We sell spare parts for the turbochargers of diesel cars of about 2 litres, the type with adjustable turbine vanes.
Garages keep the old volutes, vanes and actuator, and need a new turbocharger cartridge between them: both wheels, shaft, bearing, housing and the linkage that moves the vanes.

1. Volume is 20,000 a year, at a works cost of 80 euros or less.
2. It delivers at least 0.12 kg/s of air at a pressure ratio of 2.3.
3. The turbine volute takes a 121 mm pilot and a 136 mm flange. The compressor volute takes a 106 mm spigot and a 123 mm flange. Their seats lie 48.5 mm apart.
4. The volutes are bored for a turbine wheel of 46 mm (outlet 42 mm) and a compressor wheel of 57 mm (inlet 37 mm).
5. Between the flanges, nothing but hoses may reach outside a 136 mm circle, so that the clamps pass.
6. Exhaust gas reaches 750 °C. Gas pressure pushes the shaft either way with up to 200 N.
7. Engine oil at 2 to 4.5 bar comes from above through an M10 x 1 banjo bolt and falls into a 15 mm push-in pipe below. Use at most 2.5 litres a minute, hot. No oil may reach either volute.
8. The vane linkage pivots 38 mm from the shaft's axis. The actuator's pin needs a 5 mm hole 20 mm from that pivot; it acts there with up to 100 N, and may stall at either end. Swing is at least 20 degrees each way. The vane ring's driving pin needs a 5 mm slot, and the nozzle ring a 4 mm locating pin.
9. It needs threads for an M8 support stay and two M6 bracket screws.
10. Mass is 3 kg or less, for one-handed fitting.
11. We cast iron, and we machine and press metals. We cannot cast in vacuum, and we buy bar only in stockists' ordinary grades.

The designer's answer:

**What the old volutes settle**

The volutes fix both wheels' diameters and the flanges. Speed is mine to choose. At 145,000 rpm the 57 mm compressor rim runs at π × 0.057 × 145,000/60 = 433 m/s, and the square of that is 187 kJ/kg. A pressure ratio of 2.3 needs 300 × (2.3^0.286 − 1) = 81 kJ/kg, or 43% of it. I aim higher, at 0.14 kg/s and a ratio of 2.6, which needs 50%. Full load is therefore 145,000 rpm, with 175,000 rpm allowed for seconds.

At 70% efficiency the aim takes 0.14 × 94/0.7 = 19 kW, or 1.2 N m at that speed. I design the drive for 2 N m. The other loads are 200 N along the shaft and 100 N × 20 mm = 2 N m on the vane crank.

**One floating sleeve for a very fast shaft**

Ball bearings on a 9 mm shaft would run at 9 × 145,000 = 1.3 million mm·rpm. That calls for ceramic balls and special cages, which the 80 euros will not bear. Two loose bushes are cheap, but they need a separate thrust plate.

I choose one phosphor bronze sleeve, 16.92 mm outside and 27.94 mm long. It carries both journals, and its ends take the thrust. The shaft has 0.03 mm of clearance inside it. The oil film in the 0.08 mm of clearance outside damps vibration. A pin stops the sleeve from turning or sliding, with 0.02 mm of play so that it can still float.

The grooved end faces offer about 115 mm², so 200 N gives 1.7 MPa. The rotor's thrust faces stand 28 mm apart, which leaves 0.06 mm of float cold. Bronze grows more than steel: 28 × 6e-6 × 125 K = 0.02 mm, so 0.04 mm remains at about 150 °C.

**Oil down through the middle, and no further**

Oil enters above, fills the recess round the sleeve and reaches the shaft through a 1.2 mm hole. At 4.5 bar it passes that hole at about 0.65 × √(2 × 450,000/850) = 21 m/s, which is 1.4 litres a minute. The outer film leaks roughly 0.3 to 0.8 more, the most when the oil is hottest. Chambers round both sleeve ends lead to a sump and the 15 mm drain.

A rubber lip on the 16.7 mm hub would rub at 127 m/s, so the seals must not rub at speed. A groove throws the oil off first. Beyond it, a split steel ring grips the housing and stands still while its groove turns round it. The sleeve and both rings share one plain 17 mm bore, cut in one pass, so they lie on one axis.

**Iron body, thin waist, shielded nose**

Filling the space between the flange rims to 123 mm diameter would take 457 cm³ of iron, or 3.3 kg, which breaks the mass limit by itself. The housing is instead a cored iron casting: two turned discs joined by a narrow waist that carries the oil ports, the lug and the bracket pads.

A 0.5 mm stainless cup keeps exhaust off its nose. The cup stands 1 mm behind the turbine, with 1 mm of air behind its face.

**Two wheels on one shaft**

The turbine wheel needs a nickel alloy cast in vacuum, so I buy it in 713C. It is pressed on a 9 mm spigot of the 42CrMo4 shaft and electron-beam welded.

For the compressor wheel, titanium stands heat better but is dear to buy and slow to mill. Aluminium 7075-T6 is ordinary stock bar, which we could mill ourselves, but it loses too much strength when hot. I choose aluminium 2618A, which keeps more. It is no ordinary stock bar, so I buy the wheel ready milled.

The wheel has no key. A nut at 4.5 N m clamps it and the thrust collar with about 4.5/(0.2 × 0.0045) = 5,000 N. At a friction of 0.12 and a mean radius of about 3.4 mm, each end of the stack can pass about 2 N m. The thread is left-handed, so the wheel's drag tightens the nut.

**Turning the vanes from outside**

A spindle passes through the turbine flange, with a lever outside and a fork in the vane recess. Running it in the iron itself would give only 9.5 mm of guide. A hardened bush gives 14.5 mm.

The fork's wide heel meets the housing's nose at 22.6 degrees either way, so no extra stop is needed. The stalled actuator then twists the 5.9 mm tenons to 16 × 2,000/(π × 5.9³) = 50 MPa of shear, equal to 86 MPa in tension. Stainless 304 yields at about 92 MPa at 500 °C. A 5 mm tenon would see 141 MPa and yield.

**What 20,000 a year asks of the shapes**

- **Housing:** sand-cast, then turned, milled, drilled and honed. It has draft on the flanges, blended corners and about 2 mm of stock on most turned faces.
- **Shaft, collar, sleeve and crank bush:** turned, then each ground on its finest faces. The shaft has a relief at its thrust shoulder for the grinding wheel.
- **Crank spindle:** turned in one chucking.
- **Compressor wheel:** turned from bar, then its passages are milled one by one, so it needs no casting tools. Its supplier does this work.
- **Bearing pin and nut:** cold-formed.
- **Heat shield, lever and fork:** pressed from sheet, each of one thickness.
- **Bought:** both wheels, two seal rings, serrated lock washer and slotted locating pin.

**Building it from both ends**

1. Weld the turbine wheel to the shaft, temper the weld, harden and grind the journals, and balance the pair.
2. Press the crank bush into the housing. Weld the lever to the spindle, pass the spindle through from outside, and weld on the fork in a jig.
3. Press in the locating pin.
4. Slide in the sleeve on a setting mandrel. Screw in its pin through the drain: the 13 mm washer passes the 14.5 mm bore.
5. Push on the heat shield. It must precede the shaft, because the turbine wheel cannot pass its 20 mm hole.
6. Insert the shaft with its ring, then the collar with its ring, the compressor wheel and the nut. Balance the whole at speed.

**Check against the brief**

1. Volume: the processes suit it; rates are to be tested. Cost: not costed; it must be added up against the 80 euros before release. The plain sleeve, iron housing and aluminium wheel serve it, but buying that wheel in 2618A adds to it.
2. Air flow and pressure: to be tested.
3. Volute seats: met, at 121 and 136 mm, 106 and 123 mm, and 54.5 − 6 = 48.5 mm apart.
4. Wheel diameters: met, at 46 and 42 mm, and 57 and 37 mm.
5. Clamp circle: met. The lever reaches farthest, 65 mm from the axis against 68.
6. Exhaust at 750 °C: to be tested. Thrust: 1.7 MPa on the pads; the oil film is to be tested.
7. Oil: ports met, at M10 x 1 and 15 mm. Flow is estimated at 1.7 to 2.2 litres a minute; flow and sealing are to be tested.
8. Linkage: pivot at 38 mm, 5 mm hole at 20 mm, 5 mm slot and 4 mm locating pin met; swing met at 22.6 degrees against 20. Stall strength is to be tested: torque alone gives 86 MPa against 92, and bending adds to it.
9. Stay and bracket threads: met, one M8 and two M6.
10. Mass: estimated at 2.7 kg, to be weighed.
11. Shop limits: met. The vacuum casting is bought, as is the 2618A wheel, and the bar grades for the rest are ordinary. Welding and hardening are not in the brief's list, so they may have to be bought in.

These weak spots stay open:

- The crank tenons have little margin at 500 °C and none if they run much hotter. They must be thicker, or of a steel that is stronger when hot.
- The rotor's first bending resonance is estimated at 199,000 rpm or more, not far above the 175,000 rpm limit. It must be worked out with the oil films' stiffness; if it falls too low, the journals must grow.
- The pin's head narrows the way to the drain. If oil backs up there on test, the head must be flatter.
- If the sleeve rocks, the cold rotor may float 0.11 mm. The rings have 0.1 mm of side play, so one may be nudged along its bore. Their grooves must be wider.

**A compressor wheel that must not burst**

The wheel's bore sees an estimated 215 MPa at full load and 215 × (175/145)² = 313 MPa at the speed limit. After long service near 150 °C, 7075 yields at about 185 MPa, which is too little even for full load. 2618A still yields only at about 300 MPa, 1.4 times the full-load stress, so I accept its higher price.

At the speed limit the stress is 4% above that, so the bore may yield a little in those seconds. Either the limit must drop to 145,000 × √(300/215) = 171,000 rpm, or the wheel must be thicker at its bore. Its fatigue life over repeated run-ups is still to be worked out. The wheel's burst speed and the growth of its bore are to be tested hot, and no cartridge may be released before that.

design.py (build123d, millimetres) builds the pieces and their assembly, and ends with product, the parts list, where each made piece names the folder of its shop programs. Its other words: bodies: what moves as one, the first standing still; joins: how the copies of a body hold; joints: a tree, each at 0 in the pose drawn; flexible: thin and springy; stops: copies that meet at the end of a range; order: each copy with the way it comes from, and how far; show: about six seconds of the product at work; stands: false if it is held, hung or bolted down; mounted: what a wall, door or bench holds; part_of: the larger machine; in_place: wound, tied or threaded where it sits; yearly: how many are made in a year; spec: the ratings, loads, sizes and flows of such a product.

FILE: design.py
"""Turbocharger cartridge for a variable-nozzle diesel turbo, standing on its turbine nose."""
import math

from build123d import *


# Full load is 145,000 rpm: 0.14 kg/s of air at a pressure ratio of 2.6 and 150 C. 175,000 rpm is the limit, for seconds only.

EDGE, SMALL_EDGE, LEAD_IN = 0.5, 0.25, 1

# Bearing sleeve and its pin
BORE, SPAN = 17, 28  # span: between the rotor's two thrust faces
JOURNAL, WAIST_D = 9, 8.5  # stiff enough to keep the rotor's bending resonance above its speed limit
OUTER_FILM, INNER_FILM = 0.08, 0.03
END_FLOAT, PIN_PLAY = 0.06, 0.02  # of the rotor on the cold sleeve, and of the sleeve on its pin
LAND, GALLERY_D, OIL_GROOVES, OIL_GROOVE_W, OIL_GROOVE_H = 7, 16, 4, 1.5, 0.3
OIL_HOLE = 1.2  # keeps the flow to about half of what the drain can take away
RAMP_L, RAMP_H = 5.5, 0.02  # the oil wedge on each thrust pad
PIN_HOLE, PIN_MOUTH, PIN_POINT_D = 5, 6, 4  # the point finds the countersunk hole by itself
PIN_THREAD, PIN_PITCH, PIN_SHANK, PIN_L = 8, 1, 10.5, 13.8  # the tip stays clear of a journal that slides past it
PIN_OFF = 2  # from the sleeve's middle: on its setting mandrel, a sleeve with its ramps the wrong way takes no pin
PIN_SEAT, PIN_HEAD_D, PIN_HEAD_H, PIN_KEY, PIN_KEY_H = 18, 12, 4, 5, 3  # seat: from the shaft's axis
PIN_RELIEF_D, PIN_RELIEF_H = 8.5, 1  # room for the thread's run-out
LOCK_D, LOCK_BORE, LOCK_T = 13, 8.4, 0.8  # serrated M8 safety washer under the pin's head

# Seals and thrust collar. Each ring finds its own place in the plain bore, and grips it harder than the gas pushes
HUB_D, COLLAR_H, GROOVE_D, GROOVE_W, SEAL_AT, SLINGER_D, SLINGER_AT = 16.7, 9.5, 14.6, 1.6, 5, 13, 2
SEAL_LEAD_D, SEAL_LEAD_H = 19.5, 2  # the cone that closes a ring on its way in
RING_W, RING_GAP, RING_GRIP = 0.9, 0.1, 0.02  # gap: as fitted
RING_PLAY = 0.1  # in its groove: more than the rotor floats, so that no ring takes thrust
RING_H = GROOVE_W - RING_PLAY
COLLAR_GROOVES = [(SEAL_AT, GROOVE_D), (SLINGER_AT, SLINGER_D)]  # height from the thrust face, root
SHAFT_GROOVES = [(-z - GROOVE_W, root) for z, root in COLLAR_GROOVES]

# Turbine wheel, heights from its nose
TURBINE_D, EXIT_D, TURBINE_BLADES = 46, 42, 9
NOSE_D, NOSE_AF, NOSE_HEX_H, NOSE_TURN = 13.2, 12, 5.5, 12
BALANCE_Z, BALANCE_H, BALANCE_DEEP = 6, 2.5, 0.45
EXIT_ROOT, EXIT_TIP, CONTOUR_FROM, CONTOUR_TO, CONTOUR_R = 11, 14.5, 20, 26.5, 12
BACK_Z, DISC_T, ROOT_D, FLARE_R = 35.5, 1.1, 14, 14
BLADE_TIP_T, BLADE_FILLET = 0.6, 0.8
BLADE_ROOT_T, BLADE_MID_T = 2.8, 1.3  # the blades ring above five times the full-load speed
TURBINE_WRAP = [(10, 25), (14.5, 9.5), (19, -5), (23.5, -12.5), (28, -14.5), (32.5, -12), (37, -6)]  # height, angle
WELD_Z, WELD_D, WELD_NECK, WELD_ROOT_R = 39.5, 14, 2, 2.5
SPIGOT_D, SPIGOT_H, SPIGOT_GRIP = 9, 3, 0.02  # a light press fit centres the wheel for welding
CENTRE_D, CENTRE_MOUTH, CENTRE_DEEP = 1.6, 3.35, 3.5  # centre hole DIN 332 A 1.6

# Compressor wheel, heights from its back
INLET_D, COMPRESSOR_BLADES, INLET_TIP, INLET_ROOT = 37, 9, 22, 22.5
CONE_D, CONE_TOP_D, COMPRESSOR_H = 12, 10.5, 28.5
COMPRESSOR_D = 57  # 522 m/s at the rim at 175,000 rpm
RIM_Z, RIM_T, OUTLET_H, HUB_CURVE_Z, HUB_CURVE_R = 4.2, 0.8, 3, 24, 25
BACK_FLARE_D, BACK_FLARE_R = 44, 30  # the back swells toward the bore, where the stress is highest
COMPRESSOR_WRAP = [(4, 47), (8, 44), (12, 39), (16, 30), (20, 14), (24, -10), (28, -38)]  # height, angle
CAMBER = [(3, 0), (16, 0), (24, 0), (30, 8)]  # the blades sweep back toward the rim
VANE_T, VANE_FILLET = 0.9, 1.8
OUTLET_Z, SHROUD_R = RIM_Z + RIM_T + OUTLET_H, (COMPRESSOR_D - INLET_D) / 2

# Shaft and nut
STEM, STEM_PLAY, STEM_ROOT_R, RELIEF_W, RELIEF_H, RUN_OUT = 5, 0.01, 0.5, 0.9, 0.2, 1.5
JOURNAL_LEAD = 0.4  # leads the shaft into the sleeve
THREAD, PITCH = 4.5, 0.75
THREAD_L = 9  # left-hand, so that the wheel's drag tightens the nut
TIP_D, TIP_L, LENGTH = 3.2, 3, 129
NUT_AF, NUT_H, NUT_COLLAR_D, NUT_COLLAR_H = 7, 4.5, 8.2, 1.3

# Heat shield: a cup on the housing's nose. In the turbo the nozzle ring clamps its flange, so that it stays tight when hot
SHIELD_D, SHIELD_ROUND = 51, 2
SHIELD_GAP = 1  # behind the turbine; it allows for a pressing's scatter
SHIELD_T, SHIELD_HOLE, SHIELD_FLANGE_D, SHIELD_AIR, SHIELD_GRIP = 0.5, 20, 58, 1, 0.08  # air: between it and the nose

CRANK_R, CRANK_ANGLE, SPINDLE_D, SPINDLE_PLAY, CRANK_FLOAT = 38, 85, 7, 0.1, 0.2
BUSH_D, BUSH_GRIP, BUSH_L, BUSH_FLANGE_D, BUSH_FLANGE_H = 10, 0.03, 13, 13, 1.5
ARM_T, ARM_W, ARM_ROUND, TENON_D, TENON_PLAY = 2.5, 14, 1.5, 6, 0.1
LEVER_L, LEVER_ROUND, LINK_HOLE, FORK_L, FORK_ROOT, FORK_SLOT = 20, 6, 5, 13, 7, 5
HEEL_BACK, HEEL_W, HEEL_L = 6.8, 19, 6  # the fork's heel meets the housing's nose at each end of the swing

# Housing, heights from its nose
STOCK, DRAFT, BLEND, BOSS_BLEND, SMALL_BLEND = 2, 0.4, 3, 2, 1.5  # draft: over the height of a flange
SHOULDER_Z, MOUTH_H = 4, 3
RECESS_IN, RECESS_OUT, RECESS_Z = SHIELD_FLANGE_D / 2, 54, 10  # machined room for the vane ring
PILOT_D, PILOT_Z = 121, 3.5  # centres the turbine volute
HOT_D, HOT_Z, HOT_TOP, HOT_STEP_D = 136, 6, 12, 124.5  # turbine flange
HOT_BEVEL, HOT_BEVEL_Z, HOT_BEVEL_TOP = 1.5, 16, 18.5  # the turned bevel on its step
CROWN_Z, CROWN_R, CROWN_DROP, CROWN_ROUND = 19.5, 60, 5, 10  # its cast top
NECK_R, NECK_Z, EAVES_Z = 15, 45, 49  # the cast cone under the compressor flange
COLD_D, COLD_Z, COLD_TOP, COLD_STEP_D, COLD_STEP_H, COLD_BEVEL = 123, 50.5, 54.5, 116, 0.8, 1.5  # compressor flange
DIFFUSER_D, DIFFUSER_Z, WHEEL_GAP = 106, 57, 0.6  # spigot for the compressor volute, which brings its own seal
MID_Z, TRUNK_R, TRUNK_OFF = 30.5, 27, 4
DRAIN_ANGLE, DRAIN_FACE, DRAIN_BOSS_D = -40, 40, 23
WEB_FACE, WEB_W = 36, 17  # joins the drain's boss to the compressor flange and the bracket pad
DRAIN_D, DRAIN_MOUTH = 15, 16.2  # for a push-in drain tube of 15 mm, with a 30 degree lead-in for its O-ring
DRAIN_DEEP, DRAIN_DRILL = 10, 14.5  # the step stops the tube
FEED_ANGLE, FEED_FACE, FEED_W, FEED_SEAT_D, FEED_D = DRAIN_ANGLE + 180, 34, 23, 18, 6
FEED_THREAD, FEED_PITCH, FEED_DEEP = 10, 1, 12  # for a banjo bolt DIN 7643 M10 x 1
CHAMBER_R, CHAMBER_AT, CHAMBER_H, SUMP_W, SUMP_R, BARREL_R = 17, 13, 5, 15, 27, 12.5
LUG_BACK, LUG_FRONT, LUG_SEAT, LUG_KNEE, LUG_END, LUG_SKEW, LUG_CROWN = -30, -13.5, -16, -30, 52, -4, 70
LUG_Y, LUG_Z, LUG_SEAT_D = -43.5, 35.5, 18
LUG_THREAD, LUG_PITCH = 8, 1.25  # M8 thread for a support stay
RIB_D, RIB_PATH = 13, [(-21, -23, 30), (0, -25.5, 32), (12, -24, 15)]
PAD_FACE, PAD_FRONT, PAD_ROOT, PAD_BACK, PAD_Z, PAD_TOP, PAD_ROUND = 52, -15.5, -20, -2.5, 31.5, 48, 8
POST_FACE, POST_W = 48.5, 12
BRACKET_FACES = [(PAD_FACE, PAD_Z - SMALL_BLEND, PAD_TOP), (POST_FACE, CROWN_Z + EDGE, PAD_Z - EDGE)]  # face, from, to
BRACKET_HOLES = [(PAD_FACE, -9, 40.5), (POST_FACE, 0, 26)]  # for the actuator's bracket
BRACKET_THREAD, BRACKET_PITCH, BRACKET_DEEP = 6, 1, 10  # M6 threads
BRACKET_SEAT_D = 14  # spot face for an ISO 7089 M6 washer at the lower hole
DOWEL_R, DOWEL_D, DOWEL_L, DOWEL_WALL, DOWEL_IN, DOWEL_GRIP = 38, 4, 16, 0.8, 6, 0.04  # sets the nozzle ring's angle
INDEX_R, INDEX_ANGLE, INDEX_D = 59.4, -49, 2.5  # sets the compressor volute's angle

# Places along the axis, and how the pieces are turned about it
SHIELD_Z = BACK_Z + SHIELD_GAP
HOUSING_Z = SHIELD_Z + SHIELD_T + SHIELD_AIR
SHIELD_H = HOUSING_Z + SHOULDER_Z - SHIELD_Z
SLEEVE_Z = MID_Z - PIN_OFF
THRUST_Z = HOUSING_Z + SLEEVE_Z - SPAN / 2
COLLAR_Z = THRUST_Z + SPAN
COMPRESSOR_Z = COLLAR_Z + COLLAR_H
NUT_Z = COMPRESSOR_Z + COMPRESSOR_H
THREAD_TOP = LENGTH - TIP_L - THRUST_Z
FORK_Z = RECESS_Z - BUSH_FLANGE_H - CRANK_FLOAT / 2 - ARM_T
SPINDLE_L = BUSH_FLANGE_H + BUSH_L + CRANK_FLOAT
HOUSING_TURN, TURBINE_TURN, COMPRESSOR_TURN = -28, -90, -111


def polar(r, angle, z=0):
    return Vector(r, 0, z).rotate(Axis.Z, angle)


def port(angle, r=0, z=MID_Z):
    """A plane that looks outward from the housing's axis."""
    return Plane(polar(r, angle, z), x_dir=(0, 0, -1), z_dir=polar(1, angle))


def off_axis(shape):
    return math.hypot(shape.center().X, shape.center().Y)


def cast_discs():
    """Both flanges as cast, with stock for turning."""
    pilot, hot, step, cold = (d / 2 + STOCK for d in (PILOT_D, HOT_D, HOT_STEP_D, COLD_D))
    nose, rim, floor = RECESS_IN + STOCK, RECESS_OUT - STOCK, RECESS_Z - STOCK
    with BuildPart() as discs:
        with BuildSketch(Plane.YZ) as section:
            Polygon((0, -STOCK), (nose - 2 * DRAFT, -STOCK), (nose, floor), (rim, floor),
                    (rim + 2 * DRAFT, PILOT_Z - STOCK), (pilot - DRAFT, PILOT_Z - STOCK), (pilot, HOT_Z - STOCK),
                    (hot - DRAFT, HOT_Z - STOCK), (hot, CROWN_Z - CROWN_DROP), (step, CROWN_Z - CROWN_DROP),
                    (CROWN_R, CROWN_Z), (NECK_R, CROWN_Z), (NECK_R, NECK_Z), (cold, EAVES_Z),
                    (cold - DRAFT, DIFFUSER_Z + STOCK), (0, DIFFUSER_Z + STOCK), align=None)
            fillet(section.vertices().sort_by_distance((CROWN_R, CROWN_Z))[0], CROWN_ROUND)
            fillet(section.vertices().filter_by_position(Axis.Y, floor, floor), BLEND)
        revolve()
    return discs.part


def cast_trunk():
    """The waist between the flanges: barrel, crowned lug, feed block and bracket post."""
    with BuildPart() as trunk:
        with BuildSketch(Plane.XY.offset(HOT_TOP)) as plan:
            with Locations(polar(TRUNK_OFF, DRAIN_ANGLE)):
                Circle(TRUNK_R)
            Polygon((LUG_BACK, -CROWN_R), (LUG_FRONT, -CROWN_R), (LUG_FRONT, 0), (LUG_BACK, LUG_KNEE), align=None)
            Rectangle(FEED_FACE + STOCK, FEED_W, rotation=FEED_ANGLE, align=(Align.MIN, Align.CENTER))
            Rectangle(POST_FACE + STOCK, POST_W, align=(Align.MIN, Align.CENTER))
            fillet([v for v in plan.vertices() if off_axis(v) < POST_FACE], BLEND + 1)
        extrude(amount=COLD_Z - HOT_TOP)
        with Locations(port(LUG_SKEW, z=LUG_Z) * Pos(0, LUG_CROWN - LUG_END)):
            Cylinder(LUG_CROWN, HOT_D, mode=Mode.INTERSECT)
        fillet([e for e in trunk.edges().filter_by_position(Axis.Z, CROWN_Z, NECK_Z) if off_axis(e) > POST_FACE], STOCK)
    return trunk.part


def cast_pad():
    """The bracket pad, which hangs from the compressor flange."""
    end = PAD_FACE + STOCK
    with BuildPart() as pad:
        with BuildSketch(Plane.XY.offset(PAD_Z)):
            Polygon((0, PAD_ROOT), (end, PAD_FRONT), (end, PAD_BACK), (0, PAD_BACK), align=None)
        extrude(amount=COLD_Z - PAD_Z)
        fillet(pad.edges().group_by(Axis.Z)[0].sort_by(Axis.Y)[0], PAD_ROUND)
        fillet(pad.edges().group_by(Axis.Z)[0].sort_by(Axis.Y)[-1], BLEND)
        fillet(pad.faces().sort_by(Axis.X)[-1].edges().sort_by(Axis.Z)[:-1], SMALL_BLEND)
    return pad.part


def cast_rib():
    """The rounded rib that curves from the lug down to the turbine flange."""
    with BuildPart() as rib:
        with BuildLine():
            path = ThreePointArc(*RIB_PATH)
        with BuildSketch(Plane(path @ 0, x_dir=Vector(0, 0, 1).cross(path % 0), z_dir=path % 0)):
            Circle(RIB_D / 2)
        sweep()
    return rib.part


def cast_web():
    with BuildPart() as web:
        with BuildSketch(Location((0, 0, MID_Z), DRAIN_ANGLE)):
            RectangleRounded(WEB_FACE, WEB_W, BLEND, align=(Align.MIN, Align.CENTER))
        extrude(amount=COLD_Z - MID_Z)
    return web.part


def rounded_cylinder(plane, d, height):
    with BuildPart(plane) as boss:
        Cylinder(d / 2, height, align=(Align.CENTER, Align.CENTER, Align.MIN))
        fillet(boss.edges().filter_by(GeomType.CIRCLE), SMALL_BLEND)
    return boss.part


def casting():
    """The outside of the housing as it leaves the sand."""
    discs = cast_discs()
    features = [(cast_trunk(), BLEND), (cast_pad(), BLEND), (cast_rib(), BOSS_BLEND),
                (rounded_cylinder(port(DRAIN_ANGLE), DRAIN_BOSS_D, DRAIN_FACE), BOSS_BLEND), (cast_web(), BOSS_BLEND)]
    with BuildPart() as raw:
        add(discs)
        for feature, blend in features:
            add(feature)
            fillet(raw.edges(Select.NEW), blend)
    return raw.part


def oil_room():
    """A chamber round each end of the sleeve, and the sump that leads both to the drain."""
    top, boss = CHAMBER_AT + CHAMBER_H, PIN_SEAT + SMALL_BLEND
    with BuildPart() as room:
        with BuildSketch(Plane.XZ) as sump:
            Polygon((0, CHAMBER_AT), (BARREL_R, CHAMBER_AT), (boss, LOCK_D / 2 + PIN_OFF), (boss, 0), (SUMP_R, 0),
                    (SUMP_R, DRAIN_BOSS_D / 2), (boss, top), (0, top), align=None)
            mirror(about=Plane.XZ)
            fillet(sump.vertices().filter_by_position(Axis.X, BARREL_R, SUMP_R), BLEND)
        extrude(amount=SUMP_W / 2, both=True)
        fillet(room.faces().filter_by(Axis.Y).edges(), BOSS_BLEND)
        add([rounded_cylinder(Plane.XY.offset(z), 2 * CHAMBER_R, CHAMBER_H) for z in (CHAMBER_AT, -top)])
    return Location((0, 0, SLEEVE_Z), DRAIN_ANGLE) * room.part


def turned_faces():
    """The housing's turned faces as runs of (radius, height), from the turbine end of the bore round to the other."""
    bore, lead, seat = (d / 2 for d in (BORE, SEAL_LEAD_D, SHIELD_D - 2 * SHIELD_T + SHIELD_GRIP))
    pilot, hot, hot_step, cold, step, plate = (d / 2 for d in (PILOT_D, HOT_D, HOT_STEP_D, COLD_D, COLD_STEP_D, DIFFUSER_D))
    pocket, under, floor = COMPRESSOR_D / 2 + WHEEL_GAP, COLD_Z - COLD_STEP_H, COMPRESSOR_Z - HOUSING_Z
    return {
        "mouth": [(bore, MOUTH_H + SEAL_LEAD_H), (lead, MOUTH_H), (lead, 0)],
        "nose": [(seat - EDGE, 0), (seat, EDGE), (seat, SHOULDER_Z), (RECESS_IN + 2 * STOCK, SHOULDER_Z)],
        "pilot": [(RECESS_OUT - 2 * STOCK, PILOT_Z), (pilot - EDGE, PILOT_Z), (pilot, PILOT_Z + EDGE), (pilot, HOT_Z),
                  (hot - EDGE, HOT_Z), (hot, HOT_Z + EDGE)],
        "hot step": [(hot, HOT_TOP - EDGE), (hot - EDGE, HOT_TOP), (hot_step, HOT_TOP), (hot_step, HOT_BEVEL_Z),
                     (hot_step - HOT_BEVEL, HOT_BEVEL_TOP), (hot_step - HOT_BEVEL, NECK_Z)],
        "cold step": [(step - COLD_BEVEL, NECK_Z), (step - COLD_BEVEL, under - COLD_BEVEL), (step, under), (step, COLD_Z),
                      (cold - SMALL_EDGE, COLD_Z), (cold, COLD_Z + SMALL_EDGE)],
        "diffuser": [(cold, COLD_TOP - SMALL_EDGE), (cold - SMALL_EDGE, COLD_TOP), (plate, COLD_TOP),
                     (plate, DIFFUSER_Z - EDGE), (plate - EDGE, DIFFUSER_Z)],
        "pocket": [(pocket, DIFFUSER_Z), (pocket, floor + RIM_Z - WHEEL_GAP), (lead, floor), (bore, floor - SEAL_LEAD_H)]}


def make_housing():
    raw, room = casting(), oil_room()
    with BuildPart() as housing:
        add(raw)
        with BuildSketch(Plane.YZ):
            Polygon(*sum(turned_faces().values(), []), align=None)
        revolve(mode=Mode.INTERSECT)
        with BuildSketch(Plane.YZ):
            with Locations((RECESS_IN, 0)):
                RectangleRounded(RECESS_OUT - RECESS_IN, RECESS_Z, SMALL_BLEND, align=Align.MIN)
        revolve(mode=Mode.SUBTRACT)
        add(room, mode=Mode.SUBTRACT)
        with Locations(port(DRAIN_ANGLE, DRAIN_FACE)):  # drain
            CounterBoreHole(DRAIN_DRILL / 2, DRAIN_D / 2, DRAIN_DEEP, DRAIN_FACE - PIN_SEAT)
            CounterSinkHole(DRAIN_D / 2, DRAIN_MOUTH / 2, DRAIN_DEEP, 60)
        with Locations(port(DRAIN_ANGLE, PIN_SEAT)):  # thread of the bearing pin
            CounterBoreHole(PIN_THREAD / 2, PIN_RELIEF_D / 2, PIN_RELIEF_H, PIN_SEAT)
        with Locations(port(FEED_ANGLE, FEED_FACE + STOCK)):  # oil feed
            CounterBoreHole(FEED_THREAD / 2, FEED_SEAT_D / 2, STOCK, STOCK + FEED_DEEP)
            Hole(FEED_D / 2, FEED_FACE)
        with BuildSketch(Plane.YZ.offset(LUG_SEAT)):  # the lug's seat and thread
            SlotCenterPoint((-LUG_END, LUG_Z), (LUG_Y, LUG_Z), LUG_SEAT_D)
        extrude(amount=-LUG_SEAT, mode=Mode.SUBTRACT)
        with Locations(Plane.YZ.offset(LUG_SEAT) * Pos(LUG_Y, LUG_Z)):
            Hole(LUG_THREAD / 2, LUG_FRONT - LUG_BACK)
        for face, low, high in BRACKET_FACES:
            with Locations((face, 0, low)):
                Box(TRUNK_R, 2 * TRUNK_R, high - low, align=(Align.MIN, Align.CENTER, Align.MIN), mode=Mode.SUBTRACT)
        holes = [Plane.YZ.offset(face) * Pos(y, z) for face, y, z in BRACKET_HOLES]
        with BuildSketch(holes[-1]):
            Circle(BRACKET_SEAT_D / 2)
        extrude(amount=TRUNK_R, mode=Mode.SUBTRACT)
        with Locations(holes):
            CounterSinkHole(BRACKET_THREAD / 2, BRACKET_THREAD / 2 + EDGE, BRACKET_DEEP, 90)
        with Locations(polar(CRANK_R, CRANK_ANGLE, RECESS_Z)):
            Hole(BUSH_D / 2, BUSH_L)
        with Locations(polar(DOWEL_R, FEED_ANGLE, RECESS_Z)):  # the dowel is pressed home on this hole's floor
            Hole(DOWEL_D / 2, DOWEL_IN)
        with Locations(polar(INDEX_R, INDEX_ANGLE, COLD_Z)):
            Hole(INDEX_D / 2, DIFFUSER_Z - COLD_Z)
    return housing.part


def bladed(hub, section, wrap, count, contour, blend):
    """A wheel: blades of one section, turned about the axis as they rise, trimmed to the contour and blended into the hub."""
    with BuildPart() as blade:
        for z, angle in wrap:
            with BuildSketch(Location((0, 0, z), angle)):
                add(section)
        loft()
    with BuildPart() as wheel:
        core = revolve(hub)
        with PolarLocations(0, count):
            add(blade)
        revolve(contour, mode=Mode.INTERSECT)
        flanks = wheel.faces().filter_by(GeomType.BSPLINE)
        fillet([e for e in flanks.edges() if core.distance_to(e @ 0.5) < 0.001], blend)
    return wheel.part

def make_turbine_wheel():
    rim, tip, root, nose = TURBINE_D / 2, EXIT_D / 2, ROOT_D / 2, NOSE_D / 2
    with BuildSketch(Plane.XZ) as hub:
        Polygon((0, 0), (root, 0), (root, BACK_Z - 2 * DISC_T), (rim + 1, BACK_Z - DISC_T),
                (rim + 1, WELD_Z), (0, WELD_Z), align=None)
        fillet(hub.vertices().group_by(Axis.Y)[1], FLARE_R)
    with BuildSketch() as section:
        with BuildLine():
            front, back = [ThreePointArc((root - 1, side * BLADE_ROOT_T), ((root + rim) / 2, side * BLADE_MID_T),
                                         (rim + 1, side * BLADE_TIP_T)) for side in (-0.5, 0.5)]
            Line(front @ 0, back @ 0)
            Line(front @ 1, back @ 1)
        make_face()
    with BuildSketch(Plane.XZ) as contour:
        with BuildLine():
            edge = Polyline((tip, CONTOUR_FROM), (tip, EXIT_TIP), (nose, EXIT_ROOT), (nose, EDGE), (nose - EDGE, 0), (0, 0),
                            (0, WELD_Z), (WELD_D / 2, WELD_Z), (WELD_D / 2, BACK_Z), (rim, BACK_Z), (rim, CONTOUR_TO))
            RadiusArc(edge @ 1, edge @ 0, -CONTOUR_R)
        make_face()
        fillet(contour.vertices().sort_by_distance((WELD_D / 2, BACK_Z))[0], WELD_ROOT_R)
    rotor = bladed(hub.sketch, section.sketch, TURBINE_WRAP, TURBINE_BLADES, contour.sketch, BLADE_FILLET)
    with BuildPart() as wheel:
        add(rotor)
        with BuildSketch():  # flats for a 12 mm socket
            Circle(NOSE_D)
            RegularPolygon(NOSE_AF / 2, 6, major_radius=False, rotation=NOSE_TURN, mode=Mode.SUBTRACT)
        extrude(amount=NOSE_HEX_H, mode=Mode.SUBTRACT)
        with Locations([(x, 0, BALANCE_Z + BALANCE_H / 2) for x in (nose, -nose)]):
            Box(2 * BALANCE_DEEP, NOSE_D, BALANCE_H, mode=Mode.SUBTRACT)
        with Locations(-Plane.XY):  # the welded rotor is ground between this centre and the shaft's
            CounterSinkHole(CENTRE_D / 2, CENTRE_MOUTH / 2, CENTRE_DEEP, 60)
        with Locations((0, 0, WELD_Z)):
            Hole(SPIGOT_D / 2, SPIGOT_H + SMALL_EDGE)
    return wheel.part


def make_compressor_wheel():
    rim, tip, cone = COMPRESSOR_D / 2, INLET_D / 2, CONE_D / 2
    with BuildSketch(Plane.XZ) as hub:
        with BuildLine():
            edge = Polyline((rim + 1, RIM_Z + RIM_T), (rim + 1, 0), (0, 0), (0, COMPRESSOR_H), (cone, COMPRESSOR_H), (cone, HUB_CURVE_Z))
            RadiusArc(edge @ 1, edge @ 0, -HUB_CURVE_R)
        make_face()
    with BuildSketch() as section:
        with BuildLine():
            front = Bezier(*[(x, y - VANE_T / 2) for x, y in CAMBER])
            back = Bezier(*[(x, y + VANE_T / 2) for x, y in CAMBER])
            Line(front @ 0, back @ 0)
            Line(front @ 1, back @ 1)
        make_face()
    with BuildSketch(Plane.XZ) as contour:
        with BuildLine():
            inner = Polyline((tip, OUTLET_Z + SHROUD_R), (tip, INLET_TIP), (cone, INLET_ROOT), (CONE_TOP_D / 2, COMPRESSOR_H - EDGE),
                             (CONE_TOP_D / 2 - EDGE, COMPRESSOR_H), (STEM / 2, COMPRESSOR_H), (STEM / 2, 0), (HUB_D / 2, 0))
            outer = Polyline((BACK_FLARE_D / 2, RIM_Z), (rim, RIM_Z), (rim, OUTLET_Z))
            RadiusArc(inner @ 1, outer @ 0, BACK_FLARE_R)
            RadiusArc(outer @ 1, inner @ 0, SHROUD_R)
        make_face()
    return bladed(hub.sketch, section.sketch, COMPRESSOR_WRAP, COMPRESSOR_BLADES, contour.sketch, VANE_FILLET)


def shaft_outline(stock=0):
    """The shaft's hub and its slender part as (radius, height from the thrust face), with stock on what is ground."""
    weld, seat = WELD_Z - THRUST_Z, THREAD_TOP - THREAD_L - RUN_OUT
    spigot, journal, stem = (SPIGOT_D + SPIGOT_GRIP) / 2, (JOURNAL - INNER_FILM) / 2 + stock, (STEM - STEM_PLAY) / 2 + stock
    hub = [(spigot - EDGE, weld - SPIGOT_H), (spigot, weld - SPIGOT_H + EDGE), (spigot, weld), (WELD_D / 2, weld),
           (WELD_D / 2, weld + WELD_NECK), (HUB_D / 2 + stock, weld + WELD_NECK + LEAD_IN), (HUB_D / 2 + stock, stock)]
    journals = [(journal, stock), (journal, LAND), (WAIST_D / 2, LAND + 2 * LEAD_IN), (WAIST_D / 2, SPAN - LAND - 2 * LEAD_IN),
                (journal, SPAN - LAND), (journal, SPAN - LEAD_IN), (journal - JOURNAL_LEAD, SPAN + stock)]
    end = [(stem, SPAN + stock), (stem, seat - LEAD_IN), (THREAD / 2, seat), (THREAD / 2, THREAD_TOP - PITCH), (TIP_D / 2, THREAD_TOP),
           (TIP_D / 2, THREAD_TOP + TIP_L - SMALL_EDGE), (TIP_D / 2 - SMALL_EDGE, THREAD_TOP + TIP_L)]
    return hub, journals, end


def make_shaft():
    hub, journals, end = shaft_outline()
    with BuildPart() as shaft:
        with BuildSketch(Plane.XZ) as section:
            Polygon((0, hub[0][1]), *hub, *journals, *end, (0, end[-1][1]), align=None)
            fillet(section.vertices().sort_by_distance(end[0])[0], STEM_ROOT_R)
            with Locations([(root / 2, z) for z, root in SHAFT_GROOVES]):
                Rectangle(HUB_D, GROOVE_W, align=Align.MIN, mode=Mode.SUBTRACT)
            with Locations((JOURNAL / 2 - RELIEF_H, 0)):  # grinding relief
                Rectangle(2 * RELIEF_H, RELIEF_W, align=Align.MIN, mode=Mode.SUBTRACT)
        revolve()
    return shaft.part


def make_sleeve():
    half, outer = (SPAN - END_FLOAT) / 2, (BORE - OUTER_FILM) / 2
    with BuildPart() as sleeve:
        with BuildSketch(Plane.XZ):
            Polygon((JOURNAL / 2, 0), (GALLERY_D / 2, 0), (GALLERY_D / 2, half - LAND - LEAD_IN), (outer, half - LAND),
                    (outer, half - SMALL_EDGE), (outer - SMALL_EDGE, half), (JOURNAL / 2 + SMALL_EDGE, half),
                    (JOURNAL / 2, half - SMALL_EDGE), align=None)
        revolve()
        with PolarLocations(JOURNAL / 2, OIL_GROOVES):  # oil grooves along the bore and across the thrust face
            Box(2 * OIL_GROOVE_H, OIL_GROOVE_W, SPAN, mode=Mode.SUBTRACT)
            with Locations((0, 0, half)):
                Box(JOURNAL, OIL_GROOVE_W, 2 * OIL_GROOVE_H, mode=Mode.SUBTRACT)
        with BuildSketch(*(PolarLocations(0, OIL_GROOVES) * Plane.YZ)):  # ramps that rise the way the rotor turns
            Polygon((0, half), (0, half - RAMP_H), (-RAMP_L, half), align=None)
        extrude(amount=outer, mode=Mode.SUBTRACT)
        mirror(about=Plane.XY)
        with Locations(port(0, GALLERY_D / 2, PIN_OFF)):
            CounterSinkHole(PIN_HOLE / 2, PIN_MOUTH / 2, outer, 90)
        with Locations(port(180, GALLERY_D / 2, PIN_OFF)):
            Hole(OIL_HOLE / 2, outer)
    return sleeve.part


def make_collar():
    with BuildPart() as collar:
        with BuildSketch(Plane.XZ) as section:
            with Locations((STEM / 2, 0)):
                Rectangle((HUB_D - STEM) / 2, COLLAR_H, align=Align.MIN)
            chamfer(section.vertices().group_by(Axis.X)[-1], SMALL_EDGE)
            chamfer(section.vertices().sort_by_distance((0, 0))[0], STEM_ROOT_R)
            with Locations([(root / 2, z) for z, root in COLLAR_GROOVES]):
                Rectangle(HUB_D, GROOVE_W, align=Align.MIN, mode=Mode.SUBTRACT)
        revolve()
    return collar.part


def make_seal_ring():
    with BuildPart() as ring:
        Cylinder((BORE + RING_GRIP) / 2, RING_H)
        Hole((BORE + RING_GRIP) / 2 - RING_W)
        Box(BORE, RING_GAP + math.pi * RING_GRIP, RING_H, align=(Align.MIN, Align.CENTER, Align.CENTER), mode=Mode.SUBTRACT)
    return ring.part


def make_bearing_pin():
    tip = (PIN_HOLE - PIN_PLAY) / 2
    with BuildPart() as pin:
        with BuildSketch(Plane.XZ):
            Polygon((0, -PIN_L), (PIN_POINT_D / 2, -PIN_L), (tip, EDGE - PIN_L), (tip, -PIN_SHANK),
                    (PIN_THREAD / 2, LEAD_IN - PIN_SHANK), (PIN_THREAD / 2, 0), (PIN_HEAD_D / 2, 0),
                    (PIN_HEAD_D / 2, PIN_HEAD_H - EDGE), (PIN_HEAD_D / 2 - EDGE, PIN_HEAD_H), (0, PIN_HEAD_H), align=None)
        revolve()
        with BuildSketch(Plane.XY.offset(PIN_HEAD_H)):  # for a 5 mm hexagon key
            RegularPolygon(PIN_KEY / 2, 6, major_radius=False)
        extrude(amount=-PIN_KEY_H, mode=Mode.SUBTRACT)
    return pin.part


def make_lock_washer():
    with BuildPart() as washer:
        Cylinder(LOCK_D / 2, LOCK_T, align=(Align.CENTER, Align.CENTER, Align.MIN))
        Hole(LOCK_BORE / 2)
    return washer.part


def make_nut():
    with BuildPart() as nut:
        with BuildSketch():  # for a 7 mm socket
            RegularPolygon(NUT_AF / 2, 6, major_radius=False)
        extrude(amount=NUT_H)
        with BuildSketch():
            Circle(NUT_COLLAR_D / 2)
        extrude(amount=NUT_COLLAR_H)
        Cone(NUT_AF / 2 + NUT_H, NUT_AF / 2, NUT_H, align=(Align.CENTER, Align.CENTER, Align.MIN), mode=Mode.INTERSECT)
        Hole(THREAD / 2)
    return nut.part


def make_heat_shield(hole=SHIELD_HOLE, flange=SHIELD_FLANGE_D):
    wall, low, high = (SHIELD_D - SHIELD_T) / 2, SHIELD_T / 2, SHIELD_H - SHIELD_T / 2
    with BuildPart() as shield:
        with BuildSketch(Plane.XZ):
            with BuildLine():
                FilletPolyline((hole / 2, low), (wall, low), (wall, high), (flange / 2, high), radius=SHIELD_ROUND - low)
            trace(line_width=SHIELD_T)
        revolve()
    return shield.part


def make_dowel():
    with BuildPart() as dowel:
        Cylinder((DOWEL_D + DOWEL_GRIP) / 2, DOWEL_L, align=(Align.CENTER, Align.CENTER, Align.MIN))
        chamfer(dowel.edges().filter_by(GeomType.CIRCLE), DOWEL_WALL / 2)
        Hole(DOWEL_D / 2 - DOWEL_WALL)
        Box(DOWEL_D, DOWEL_WALL / 2, DOWEL_L, align=(Align.MIN, Align.CENTER, Align.MIN), mode=Mode.SUBTRACT)
    return dowel.part


def bush_outline(stock=0):
    """The crank bush's outside as (radius, height from under its flange), with stock on what is ground."""
    seat, flange = (BUSH_D + BUSH_GRIP) / 2 + stock, BUSH_FLANGE_D / 2
    return [(flange, -BUSH_FLANGE_H - stock), (flange, stock), (seat, stock), (seat, BUSH_L - LEAD_IN), (seat - EDGE, BUSH_L + stock)]


def make_crank_bush():
    with BuildPart() as bush:
        with BuildSketch(Plane.XZ):
            Polygon((SPINDLE_D / 2, -BUSH_FLANGE_H), *bush_outline(), (SPINDLE_D / 2, BUSH_L), align=None)
        revolve()
    return bush.part


def make_crank_spindle():
    with BuildPart() as spindle:
        Cylinder((SPINDLE_D - SPINDLE_PLAY) / 2, SPINDLE_L)
        Cylinder((TENON_D - TENON_PLAY) / 2, SPINDLE_L + 2 * ARM_T)
    return spindle.part


def make_crank_lever():
    with BuildPart() as lever:
        with BuildSketch():
            with Locations((LEVER_L / 2, 0)):
                RectangleRounded(LEVER_L + ARM_W, ARM_W, LEVER_ROUND)
            Circle(TENON_D / 2, mode=Mode.SUBTRACT)
            with Locations((LEVER_L, 0)):
                Circle(LINK_HOLE / 2, mode=Mode.SUBTRACT)
        extrude(amount=ARM_T)
    return lever.part


def fork_corners():
    side = [(-HEEL_BACK, HEEL_W / 2), (HEEL_L - HEEL_BACK, HEEL_W / 2), (FORK_ROOT, ARM_W / 2), (FORK_L, ARM_W / 2),
            (FORK_L, FORK_SLOT / 2), (FORK_ROOT, FORK_SLOT / 2)]
    return [(x, -y) for x, y in side] + side[::-1]


def make_crank_fork():
    with BuildPart() as fork:
        with BuildSketch() as outline:
            Polygon(*fork_corners(), align=None)
            fillet(outline.vertices(), ARM_ROUND)
            Circle(TENON_D / 2, mode=Mode.SUBTRACT)
        extrude(amount=ARM_T)
    return fork.part


def crank_swing():
    """Degrees from the middle until a round corner of the fork's heel meets the housing's nose."""
    back, side = HEEL_BACK - ARM_ROUND, HEEL_W / 2 - ARM_ROUND
    heel, nose = math.hypot(back, side), RECESS_IN + ARM_ROUND
    return math.degrees(math.atan2(side, back) - math.acos((CRANK_R ** 2 + heel ** 2 - nose ** 2) / (2 * CRANK_R * heel)))


if __name__ == "__main__":
    in_housing = Location((0, 0, HOUSING_Z), HOUSING_TURN)
    at_crank = in_housing * Location(polar(CRANK_R, CRANK_ANGLE), CRANK_ANGLE)
    ring, ring_grooves = make_seal_ring(), (THRUST_Z + SHAFT_GROOVES[0][0], COLLAR_Z + COLLAR_GROOVES[0][0])
    assembly = Compound(children=[
        in_housing * make_housing(),  # Bearing housing-1
        in_housing * Location((0, 0, SLEEVE_Z), DRAIN_ANGLE) * make_sleeve(),  # Bearing sleeve-1
        in_housing * port(DRAIN_ANGLE, PIN_SEAT).location * make_lock_washer(),  # Lock washer-1
        in_housing * port(DRAIN_ANGLE, PIN_SEAT + LOCK_T).location * make_bearing_pin(),  # Bearing pin-1
        in_housing * Location(polar(DOWEL_R, FEED_ANGLE, RECESS_Z + DOWEL_IN - DOWEL_L)) * make_dowel(),  # Nozzle dowel-1
        at_crank * Location((0, 0, RECESS_Z)) * make_crank_bush(),  # Crank bush-1
        at_crank * Location((0, 0, FORK_Z)) * make_crank_fork(),  # Crank fork-1
        at_crank * Location((0, 0, FORK_Z + ARM_T + SPINDLE_L / 2)) * make_crank_spindle(),  # Crank spindle-1
        at_crank * Location((0, 0, FORK_Z + ARM_T + SPINDLE_L)) * make_crank_lever(),  # Crank lever-1
        Location((0, 0, SHIELD_Z)) * make_heat_shield(),  # Heat shield-1
        *[Location((0, 0, z + GROOVE_W / 2), HOUSING_TURN + FEED_ANGLE) * ring for z in ring_grooves],  # Seal ring
        Location((0, 0, 0), TURBINE_TURN) * make_turbine_wheel(),  # Turbine wheel-1
        Location((0, 0, THRUST_Z)) * make_shaft(),  # Shaft-1
        Location((0, 0, COLLAR_Z)) * make_collar(),  # Thrust collar-1
        Location((0, 0, COMPRESSOR_Z), COMPRESSOR_TURN) * make_compressor_wheel(),  # Compressor wheel-1
        Location((0, 0, NUT_Z)) * make_nut(),  # Shaft nut-1
    ])

product = {
    "name": "Turbocharger cartridge",
    "yearly": 20000,
    "part_of": "turbocharger",
    "stands": False,
    "mounted": ["Bearing housing-1"],
    "pieces": {
        "Bearing housing": {"folder": "housing", "material": "cast iron", "finish": "cast iron", "threads": [
            {"male": False, "d": PIN_THREAD, "pitch": PIN_PITCH, "from": polar(PIN_SEAT - PIN_RELIEF_H, DRAIN_ANGLE, MID_Z),
             "to": polar(BORE / 2, DRAIN_ANGLE, MID_Z)}]},
        "Bearing sleeve": {"folder": "sleeve", "material": "phosphor bronze", "finish": "bronze"},
        "Bearing pin": {"folder": "bearing_pin", "material": "bolt steel 23MnB4", "finish": "blackened steel", "threads": [
            {"male": True, "d": PIN_THREAD, "pitch": PIN_PITCH, "from": [0, 0, -PIN_PITCH], "to": [0, 0, -PIN_SHANK]}]},
        "Lock washer": {"bought": f"serrated safety washer {LOCK_BORE} x {LOCK_D} x {LOCK_T}", "material": "spring steel",
                        "finish": "blackened steel"},
        "Nozzle dowel": {"bought": f"slotted spring pin ISO 8752 {DOWEL_D} x {DOWEL_L}", "material": "stainless steel 420",
                         "finish": "stainless steel"},
        "Crank bush": {"folder": "crank_bush", "material": "stainless steel 420", "finish": "steel"},
        "Crank spindle": {"folder": "crank_spindle", "material": "stainless steel 304", "finish": "stainless steel"},
        "Crank fork": {"folder": "crank_fork", "material": "stainless steel 304", "finish": "stainless steel"},
        "Crank lever": {"folder": "crank_lever", "material": "stainless steel 304", "finish": "stainless steel"},
        "Heat shield": {"folder": "heat_shield", "material": "stainless steel 304", "finish": "stainless steel"},
        "Seal ring": {"bought": f"turbocharger piston ring {BORE} x {RING_H:g} x {RING_W}, lapped, fitted gap {RING_GAP}",
                      "material": "high-speed steel M2", "finish": "steel", "flexible": True},
        # Nickel alloy is cast in vacuum, so makers of cores buy this wheel from a specialist foundry
        "Turbine wheel": {"bought": f"turbine wheel {TURBINE_D} / {EXIT_D}, {TURBINE_BLADES} blades, investment cast, contour ground",
                          "material": "nickel alloy 713C", "finish": "dark grey cast steel", "grams": 110},
        "Shaft": {"folder": "shaft", "material": "alloy steel 42CrMo4", "finish": "steel", "threads": [
            {"male": True, "d": THREAD, "pitch": PITCH, "left": True, "from": [0, 0, THREAD_TOP], "to": [0, 0, THREAD_TOP - THREAD_L]}]},
        "Thrust collar": {"folder": "collar", "material": "bearing steel 100Cr6", "finish": "steel"},
        # 2618A keeps its strength at 150 C, but it is no ordinary stock bar, so this wheel is bought ready milled
        "Compressor wheel": {"bought": f"compressor wheel {COMPRESSOR_D} / {INLET_D}, {COMPRESSOR_BLADES} blades, milled from solid",
                             "material": "aluminium 2618A-T6", "finish": "aluminium", "grams": 46},
        "Shaft nut": {"folder": "nut", "material": "bolt steel 23MnB4", "finish": "steel", "threads": [
            {"male": False, "d": THREAD, "pitch": PITCH, "left": True, "from": [0, 0, 0], "to": [0, 0, NUT_H]}]},
    },
    "bodies": {"housing": ["Bearing housing-1"],
               "rotor": ["Turbine wheel-1", "Shaft-1", "Thrust collar-1", "Compressor wheel-1", "Shaft nut-1"],
               "crank": ["Crank spindle-1", "Crank fork-1", "Crank lever-1"]},
    "joins": [["Turbine wheel-1", "Shaft-1", "weld"],  # electron beam, through into the spigot; then tempered at 580 C
              ["Shaft nut-1", "Shaft-1", "glue"],  # screwed on with 4.5 N m and high-temperature thread locker
              ["Heat shield-1", "Bearing housing-1", "press"],  # pushed on; this holds it until the nozzle ring clamps it
              ["Crank bush-1", "Bearing housing-1", "press"],
              ["Crank lever-1", "Crank spindle-1", "weld"],  # TIG, round the tenon's end
              ["Crank fork-1", "Crank spindle-1", "weld"],  # likewise, in a jig that sets its angle to the lever
              ["Seal ring-1", "Bearing housing-1", "press"],  # springs out against its seat
              ["Seal ring-2", "Bearing housing-1", "press"],  # springs out against its seat
              ["Nozzle dowel-1", "Bearing housing-1", "press"]],  # drawn as fitted; as sold it is 0.5 over its hole
    # The rotor also floats along its axis, by END_FLOAT and PIN_PLAY
    "joints": [{"name": "spool", "type": "hinge", "on": "housing", "moves": "rotor", "at": [0, 0, HOUSING_Z + MID_Z], "axis": [0, 0, -1]},
               {"name": "vanes", "type": "hinge", "on": "housing", "moves": "crank", "axis": [0, 0, 1],
                "at": polar(CRANK_R, HOUSING_TURN + CRANK_ANGLE, HOUSING_Z + RECESS_Z), "range": [-crank_swing(), crank_swing()]}],
    "stops": [{"joint": "vanes", "at": way * crank_swing(), "between": ["Crank fork-1", "Bearing housing-1"]} for way in (-1, 1)],
    "order": [
        {"put": ["Bearing housing-1"]},
        {"put": ["Crank bush-1"], "from": [0, 0, -1], "travel": 30},
        {"group": "lever", "steps": [
            {"put": ["Crank spindle-1"]},
            {"put": ["Crank lever-1"], "from": [0, 0, 1], "travel": 10}]},
        {"put": ["@lever"], "path": [[0, 0, SPINDLE_L + ARM_T + EDGE], polar(45, HOUSING_TURN + CRANK_ANGLE)]},
        {"put": ["Crank fork-1"], "from": [0, 0, -1], "travel": 15},
        {"put": ["Nozzle dowel-1"], "from": [0, 0, -1], "travel": 25},
        {"put": ["Bearing sleeve-1"], "from": [0, 0, 1], "travel": 50},  # on a mandrel that sets its depth and angle for the pin
        {"group": "pin", "steps": [
            {"put": ["Bearing pin-1"]},
            {"put": ["Lock washer-1"], "from": polar(1, HOUSING_TURN + FEED_ANGLE), "travel": 20}]},
        {"put": ["@pin"], "from": polar(1, HOUSING_TURN + DRAIN_ANGLE), "travel": 75},
        {"put": ["Heat shield-1"], "from": [0, 0, -1], "travel": 15},
        {"group": "turbine shaft", "steps": [
            {"put": ["Shaft-1"]},
            {"put": ["Turbine wheel-1"], "from": [0, 0, -1], "travel": 10},
            {"put": ["Seal ring-1"], "in_place": "opened"}]},
        {"put": ["@turbine shaft"], "from": [0, 0, -1], "travel": 100},
        {"group": "collar", "steps": [
            {"put": ["Thrust collar-1"]},
            {"put": ["Seal ring-2"], "in_place": "opened"}]},
        {"put": ["@collar"], "from": [0, 0, 1], "travel": 50},
        {"put": ["Compressor wheel-1"], "from": [0, 0, 1], "travel": 45},
        {"put": ["Shaft nut-1"], "from": [0, 0, 1], "travel": 15}],  # the core is then balanced at speed, by cuts on the nut
    "show": [{"move": {"spool": 90, "vanes": -20}, "seconds": 1.5}, {"move": {"spool": 720, "vanes": 20}, "seconds": 4.5, "steady": True}],

    "spec": {
        "size": [HOT_D, HOT_D, LENGTH],
        "mates": [["Bearing housing-1", f"M{FEED_THREAD}x{FEED_PITCH}"]],
        "loads": [{"joint": "spool", "newton_metres": 2}, {"on": "Compressor wheel-1", "newtons": 200, "way": [0, 0, 1]},
                  {"joint": "vanes", "newton_metres": 2}],  # the actuator, stalled against a stop
        "flows": [{"of": "oil", "bar": 4.5, "in": polar(FEED_FACE - FEED_DEEP / 2, HOUSING_TURN + FEED_ANGLE, HOUSING_Z + MID_Z),
                   "out": polar(DRAIN_FACE - DRAIN_DEEP / 2, HOUSING_TURN + DRAIN_ANGLE, HOUSING_Z + MID_Z)}]},
}
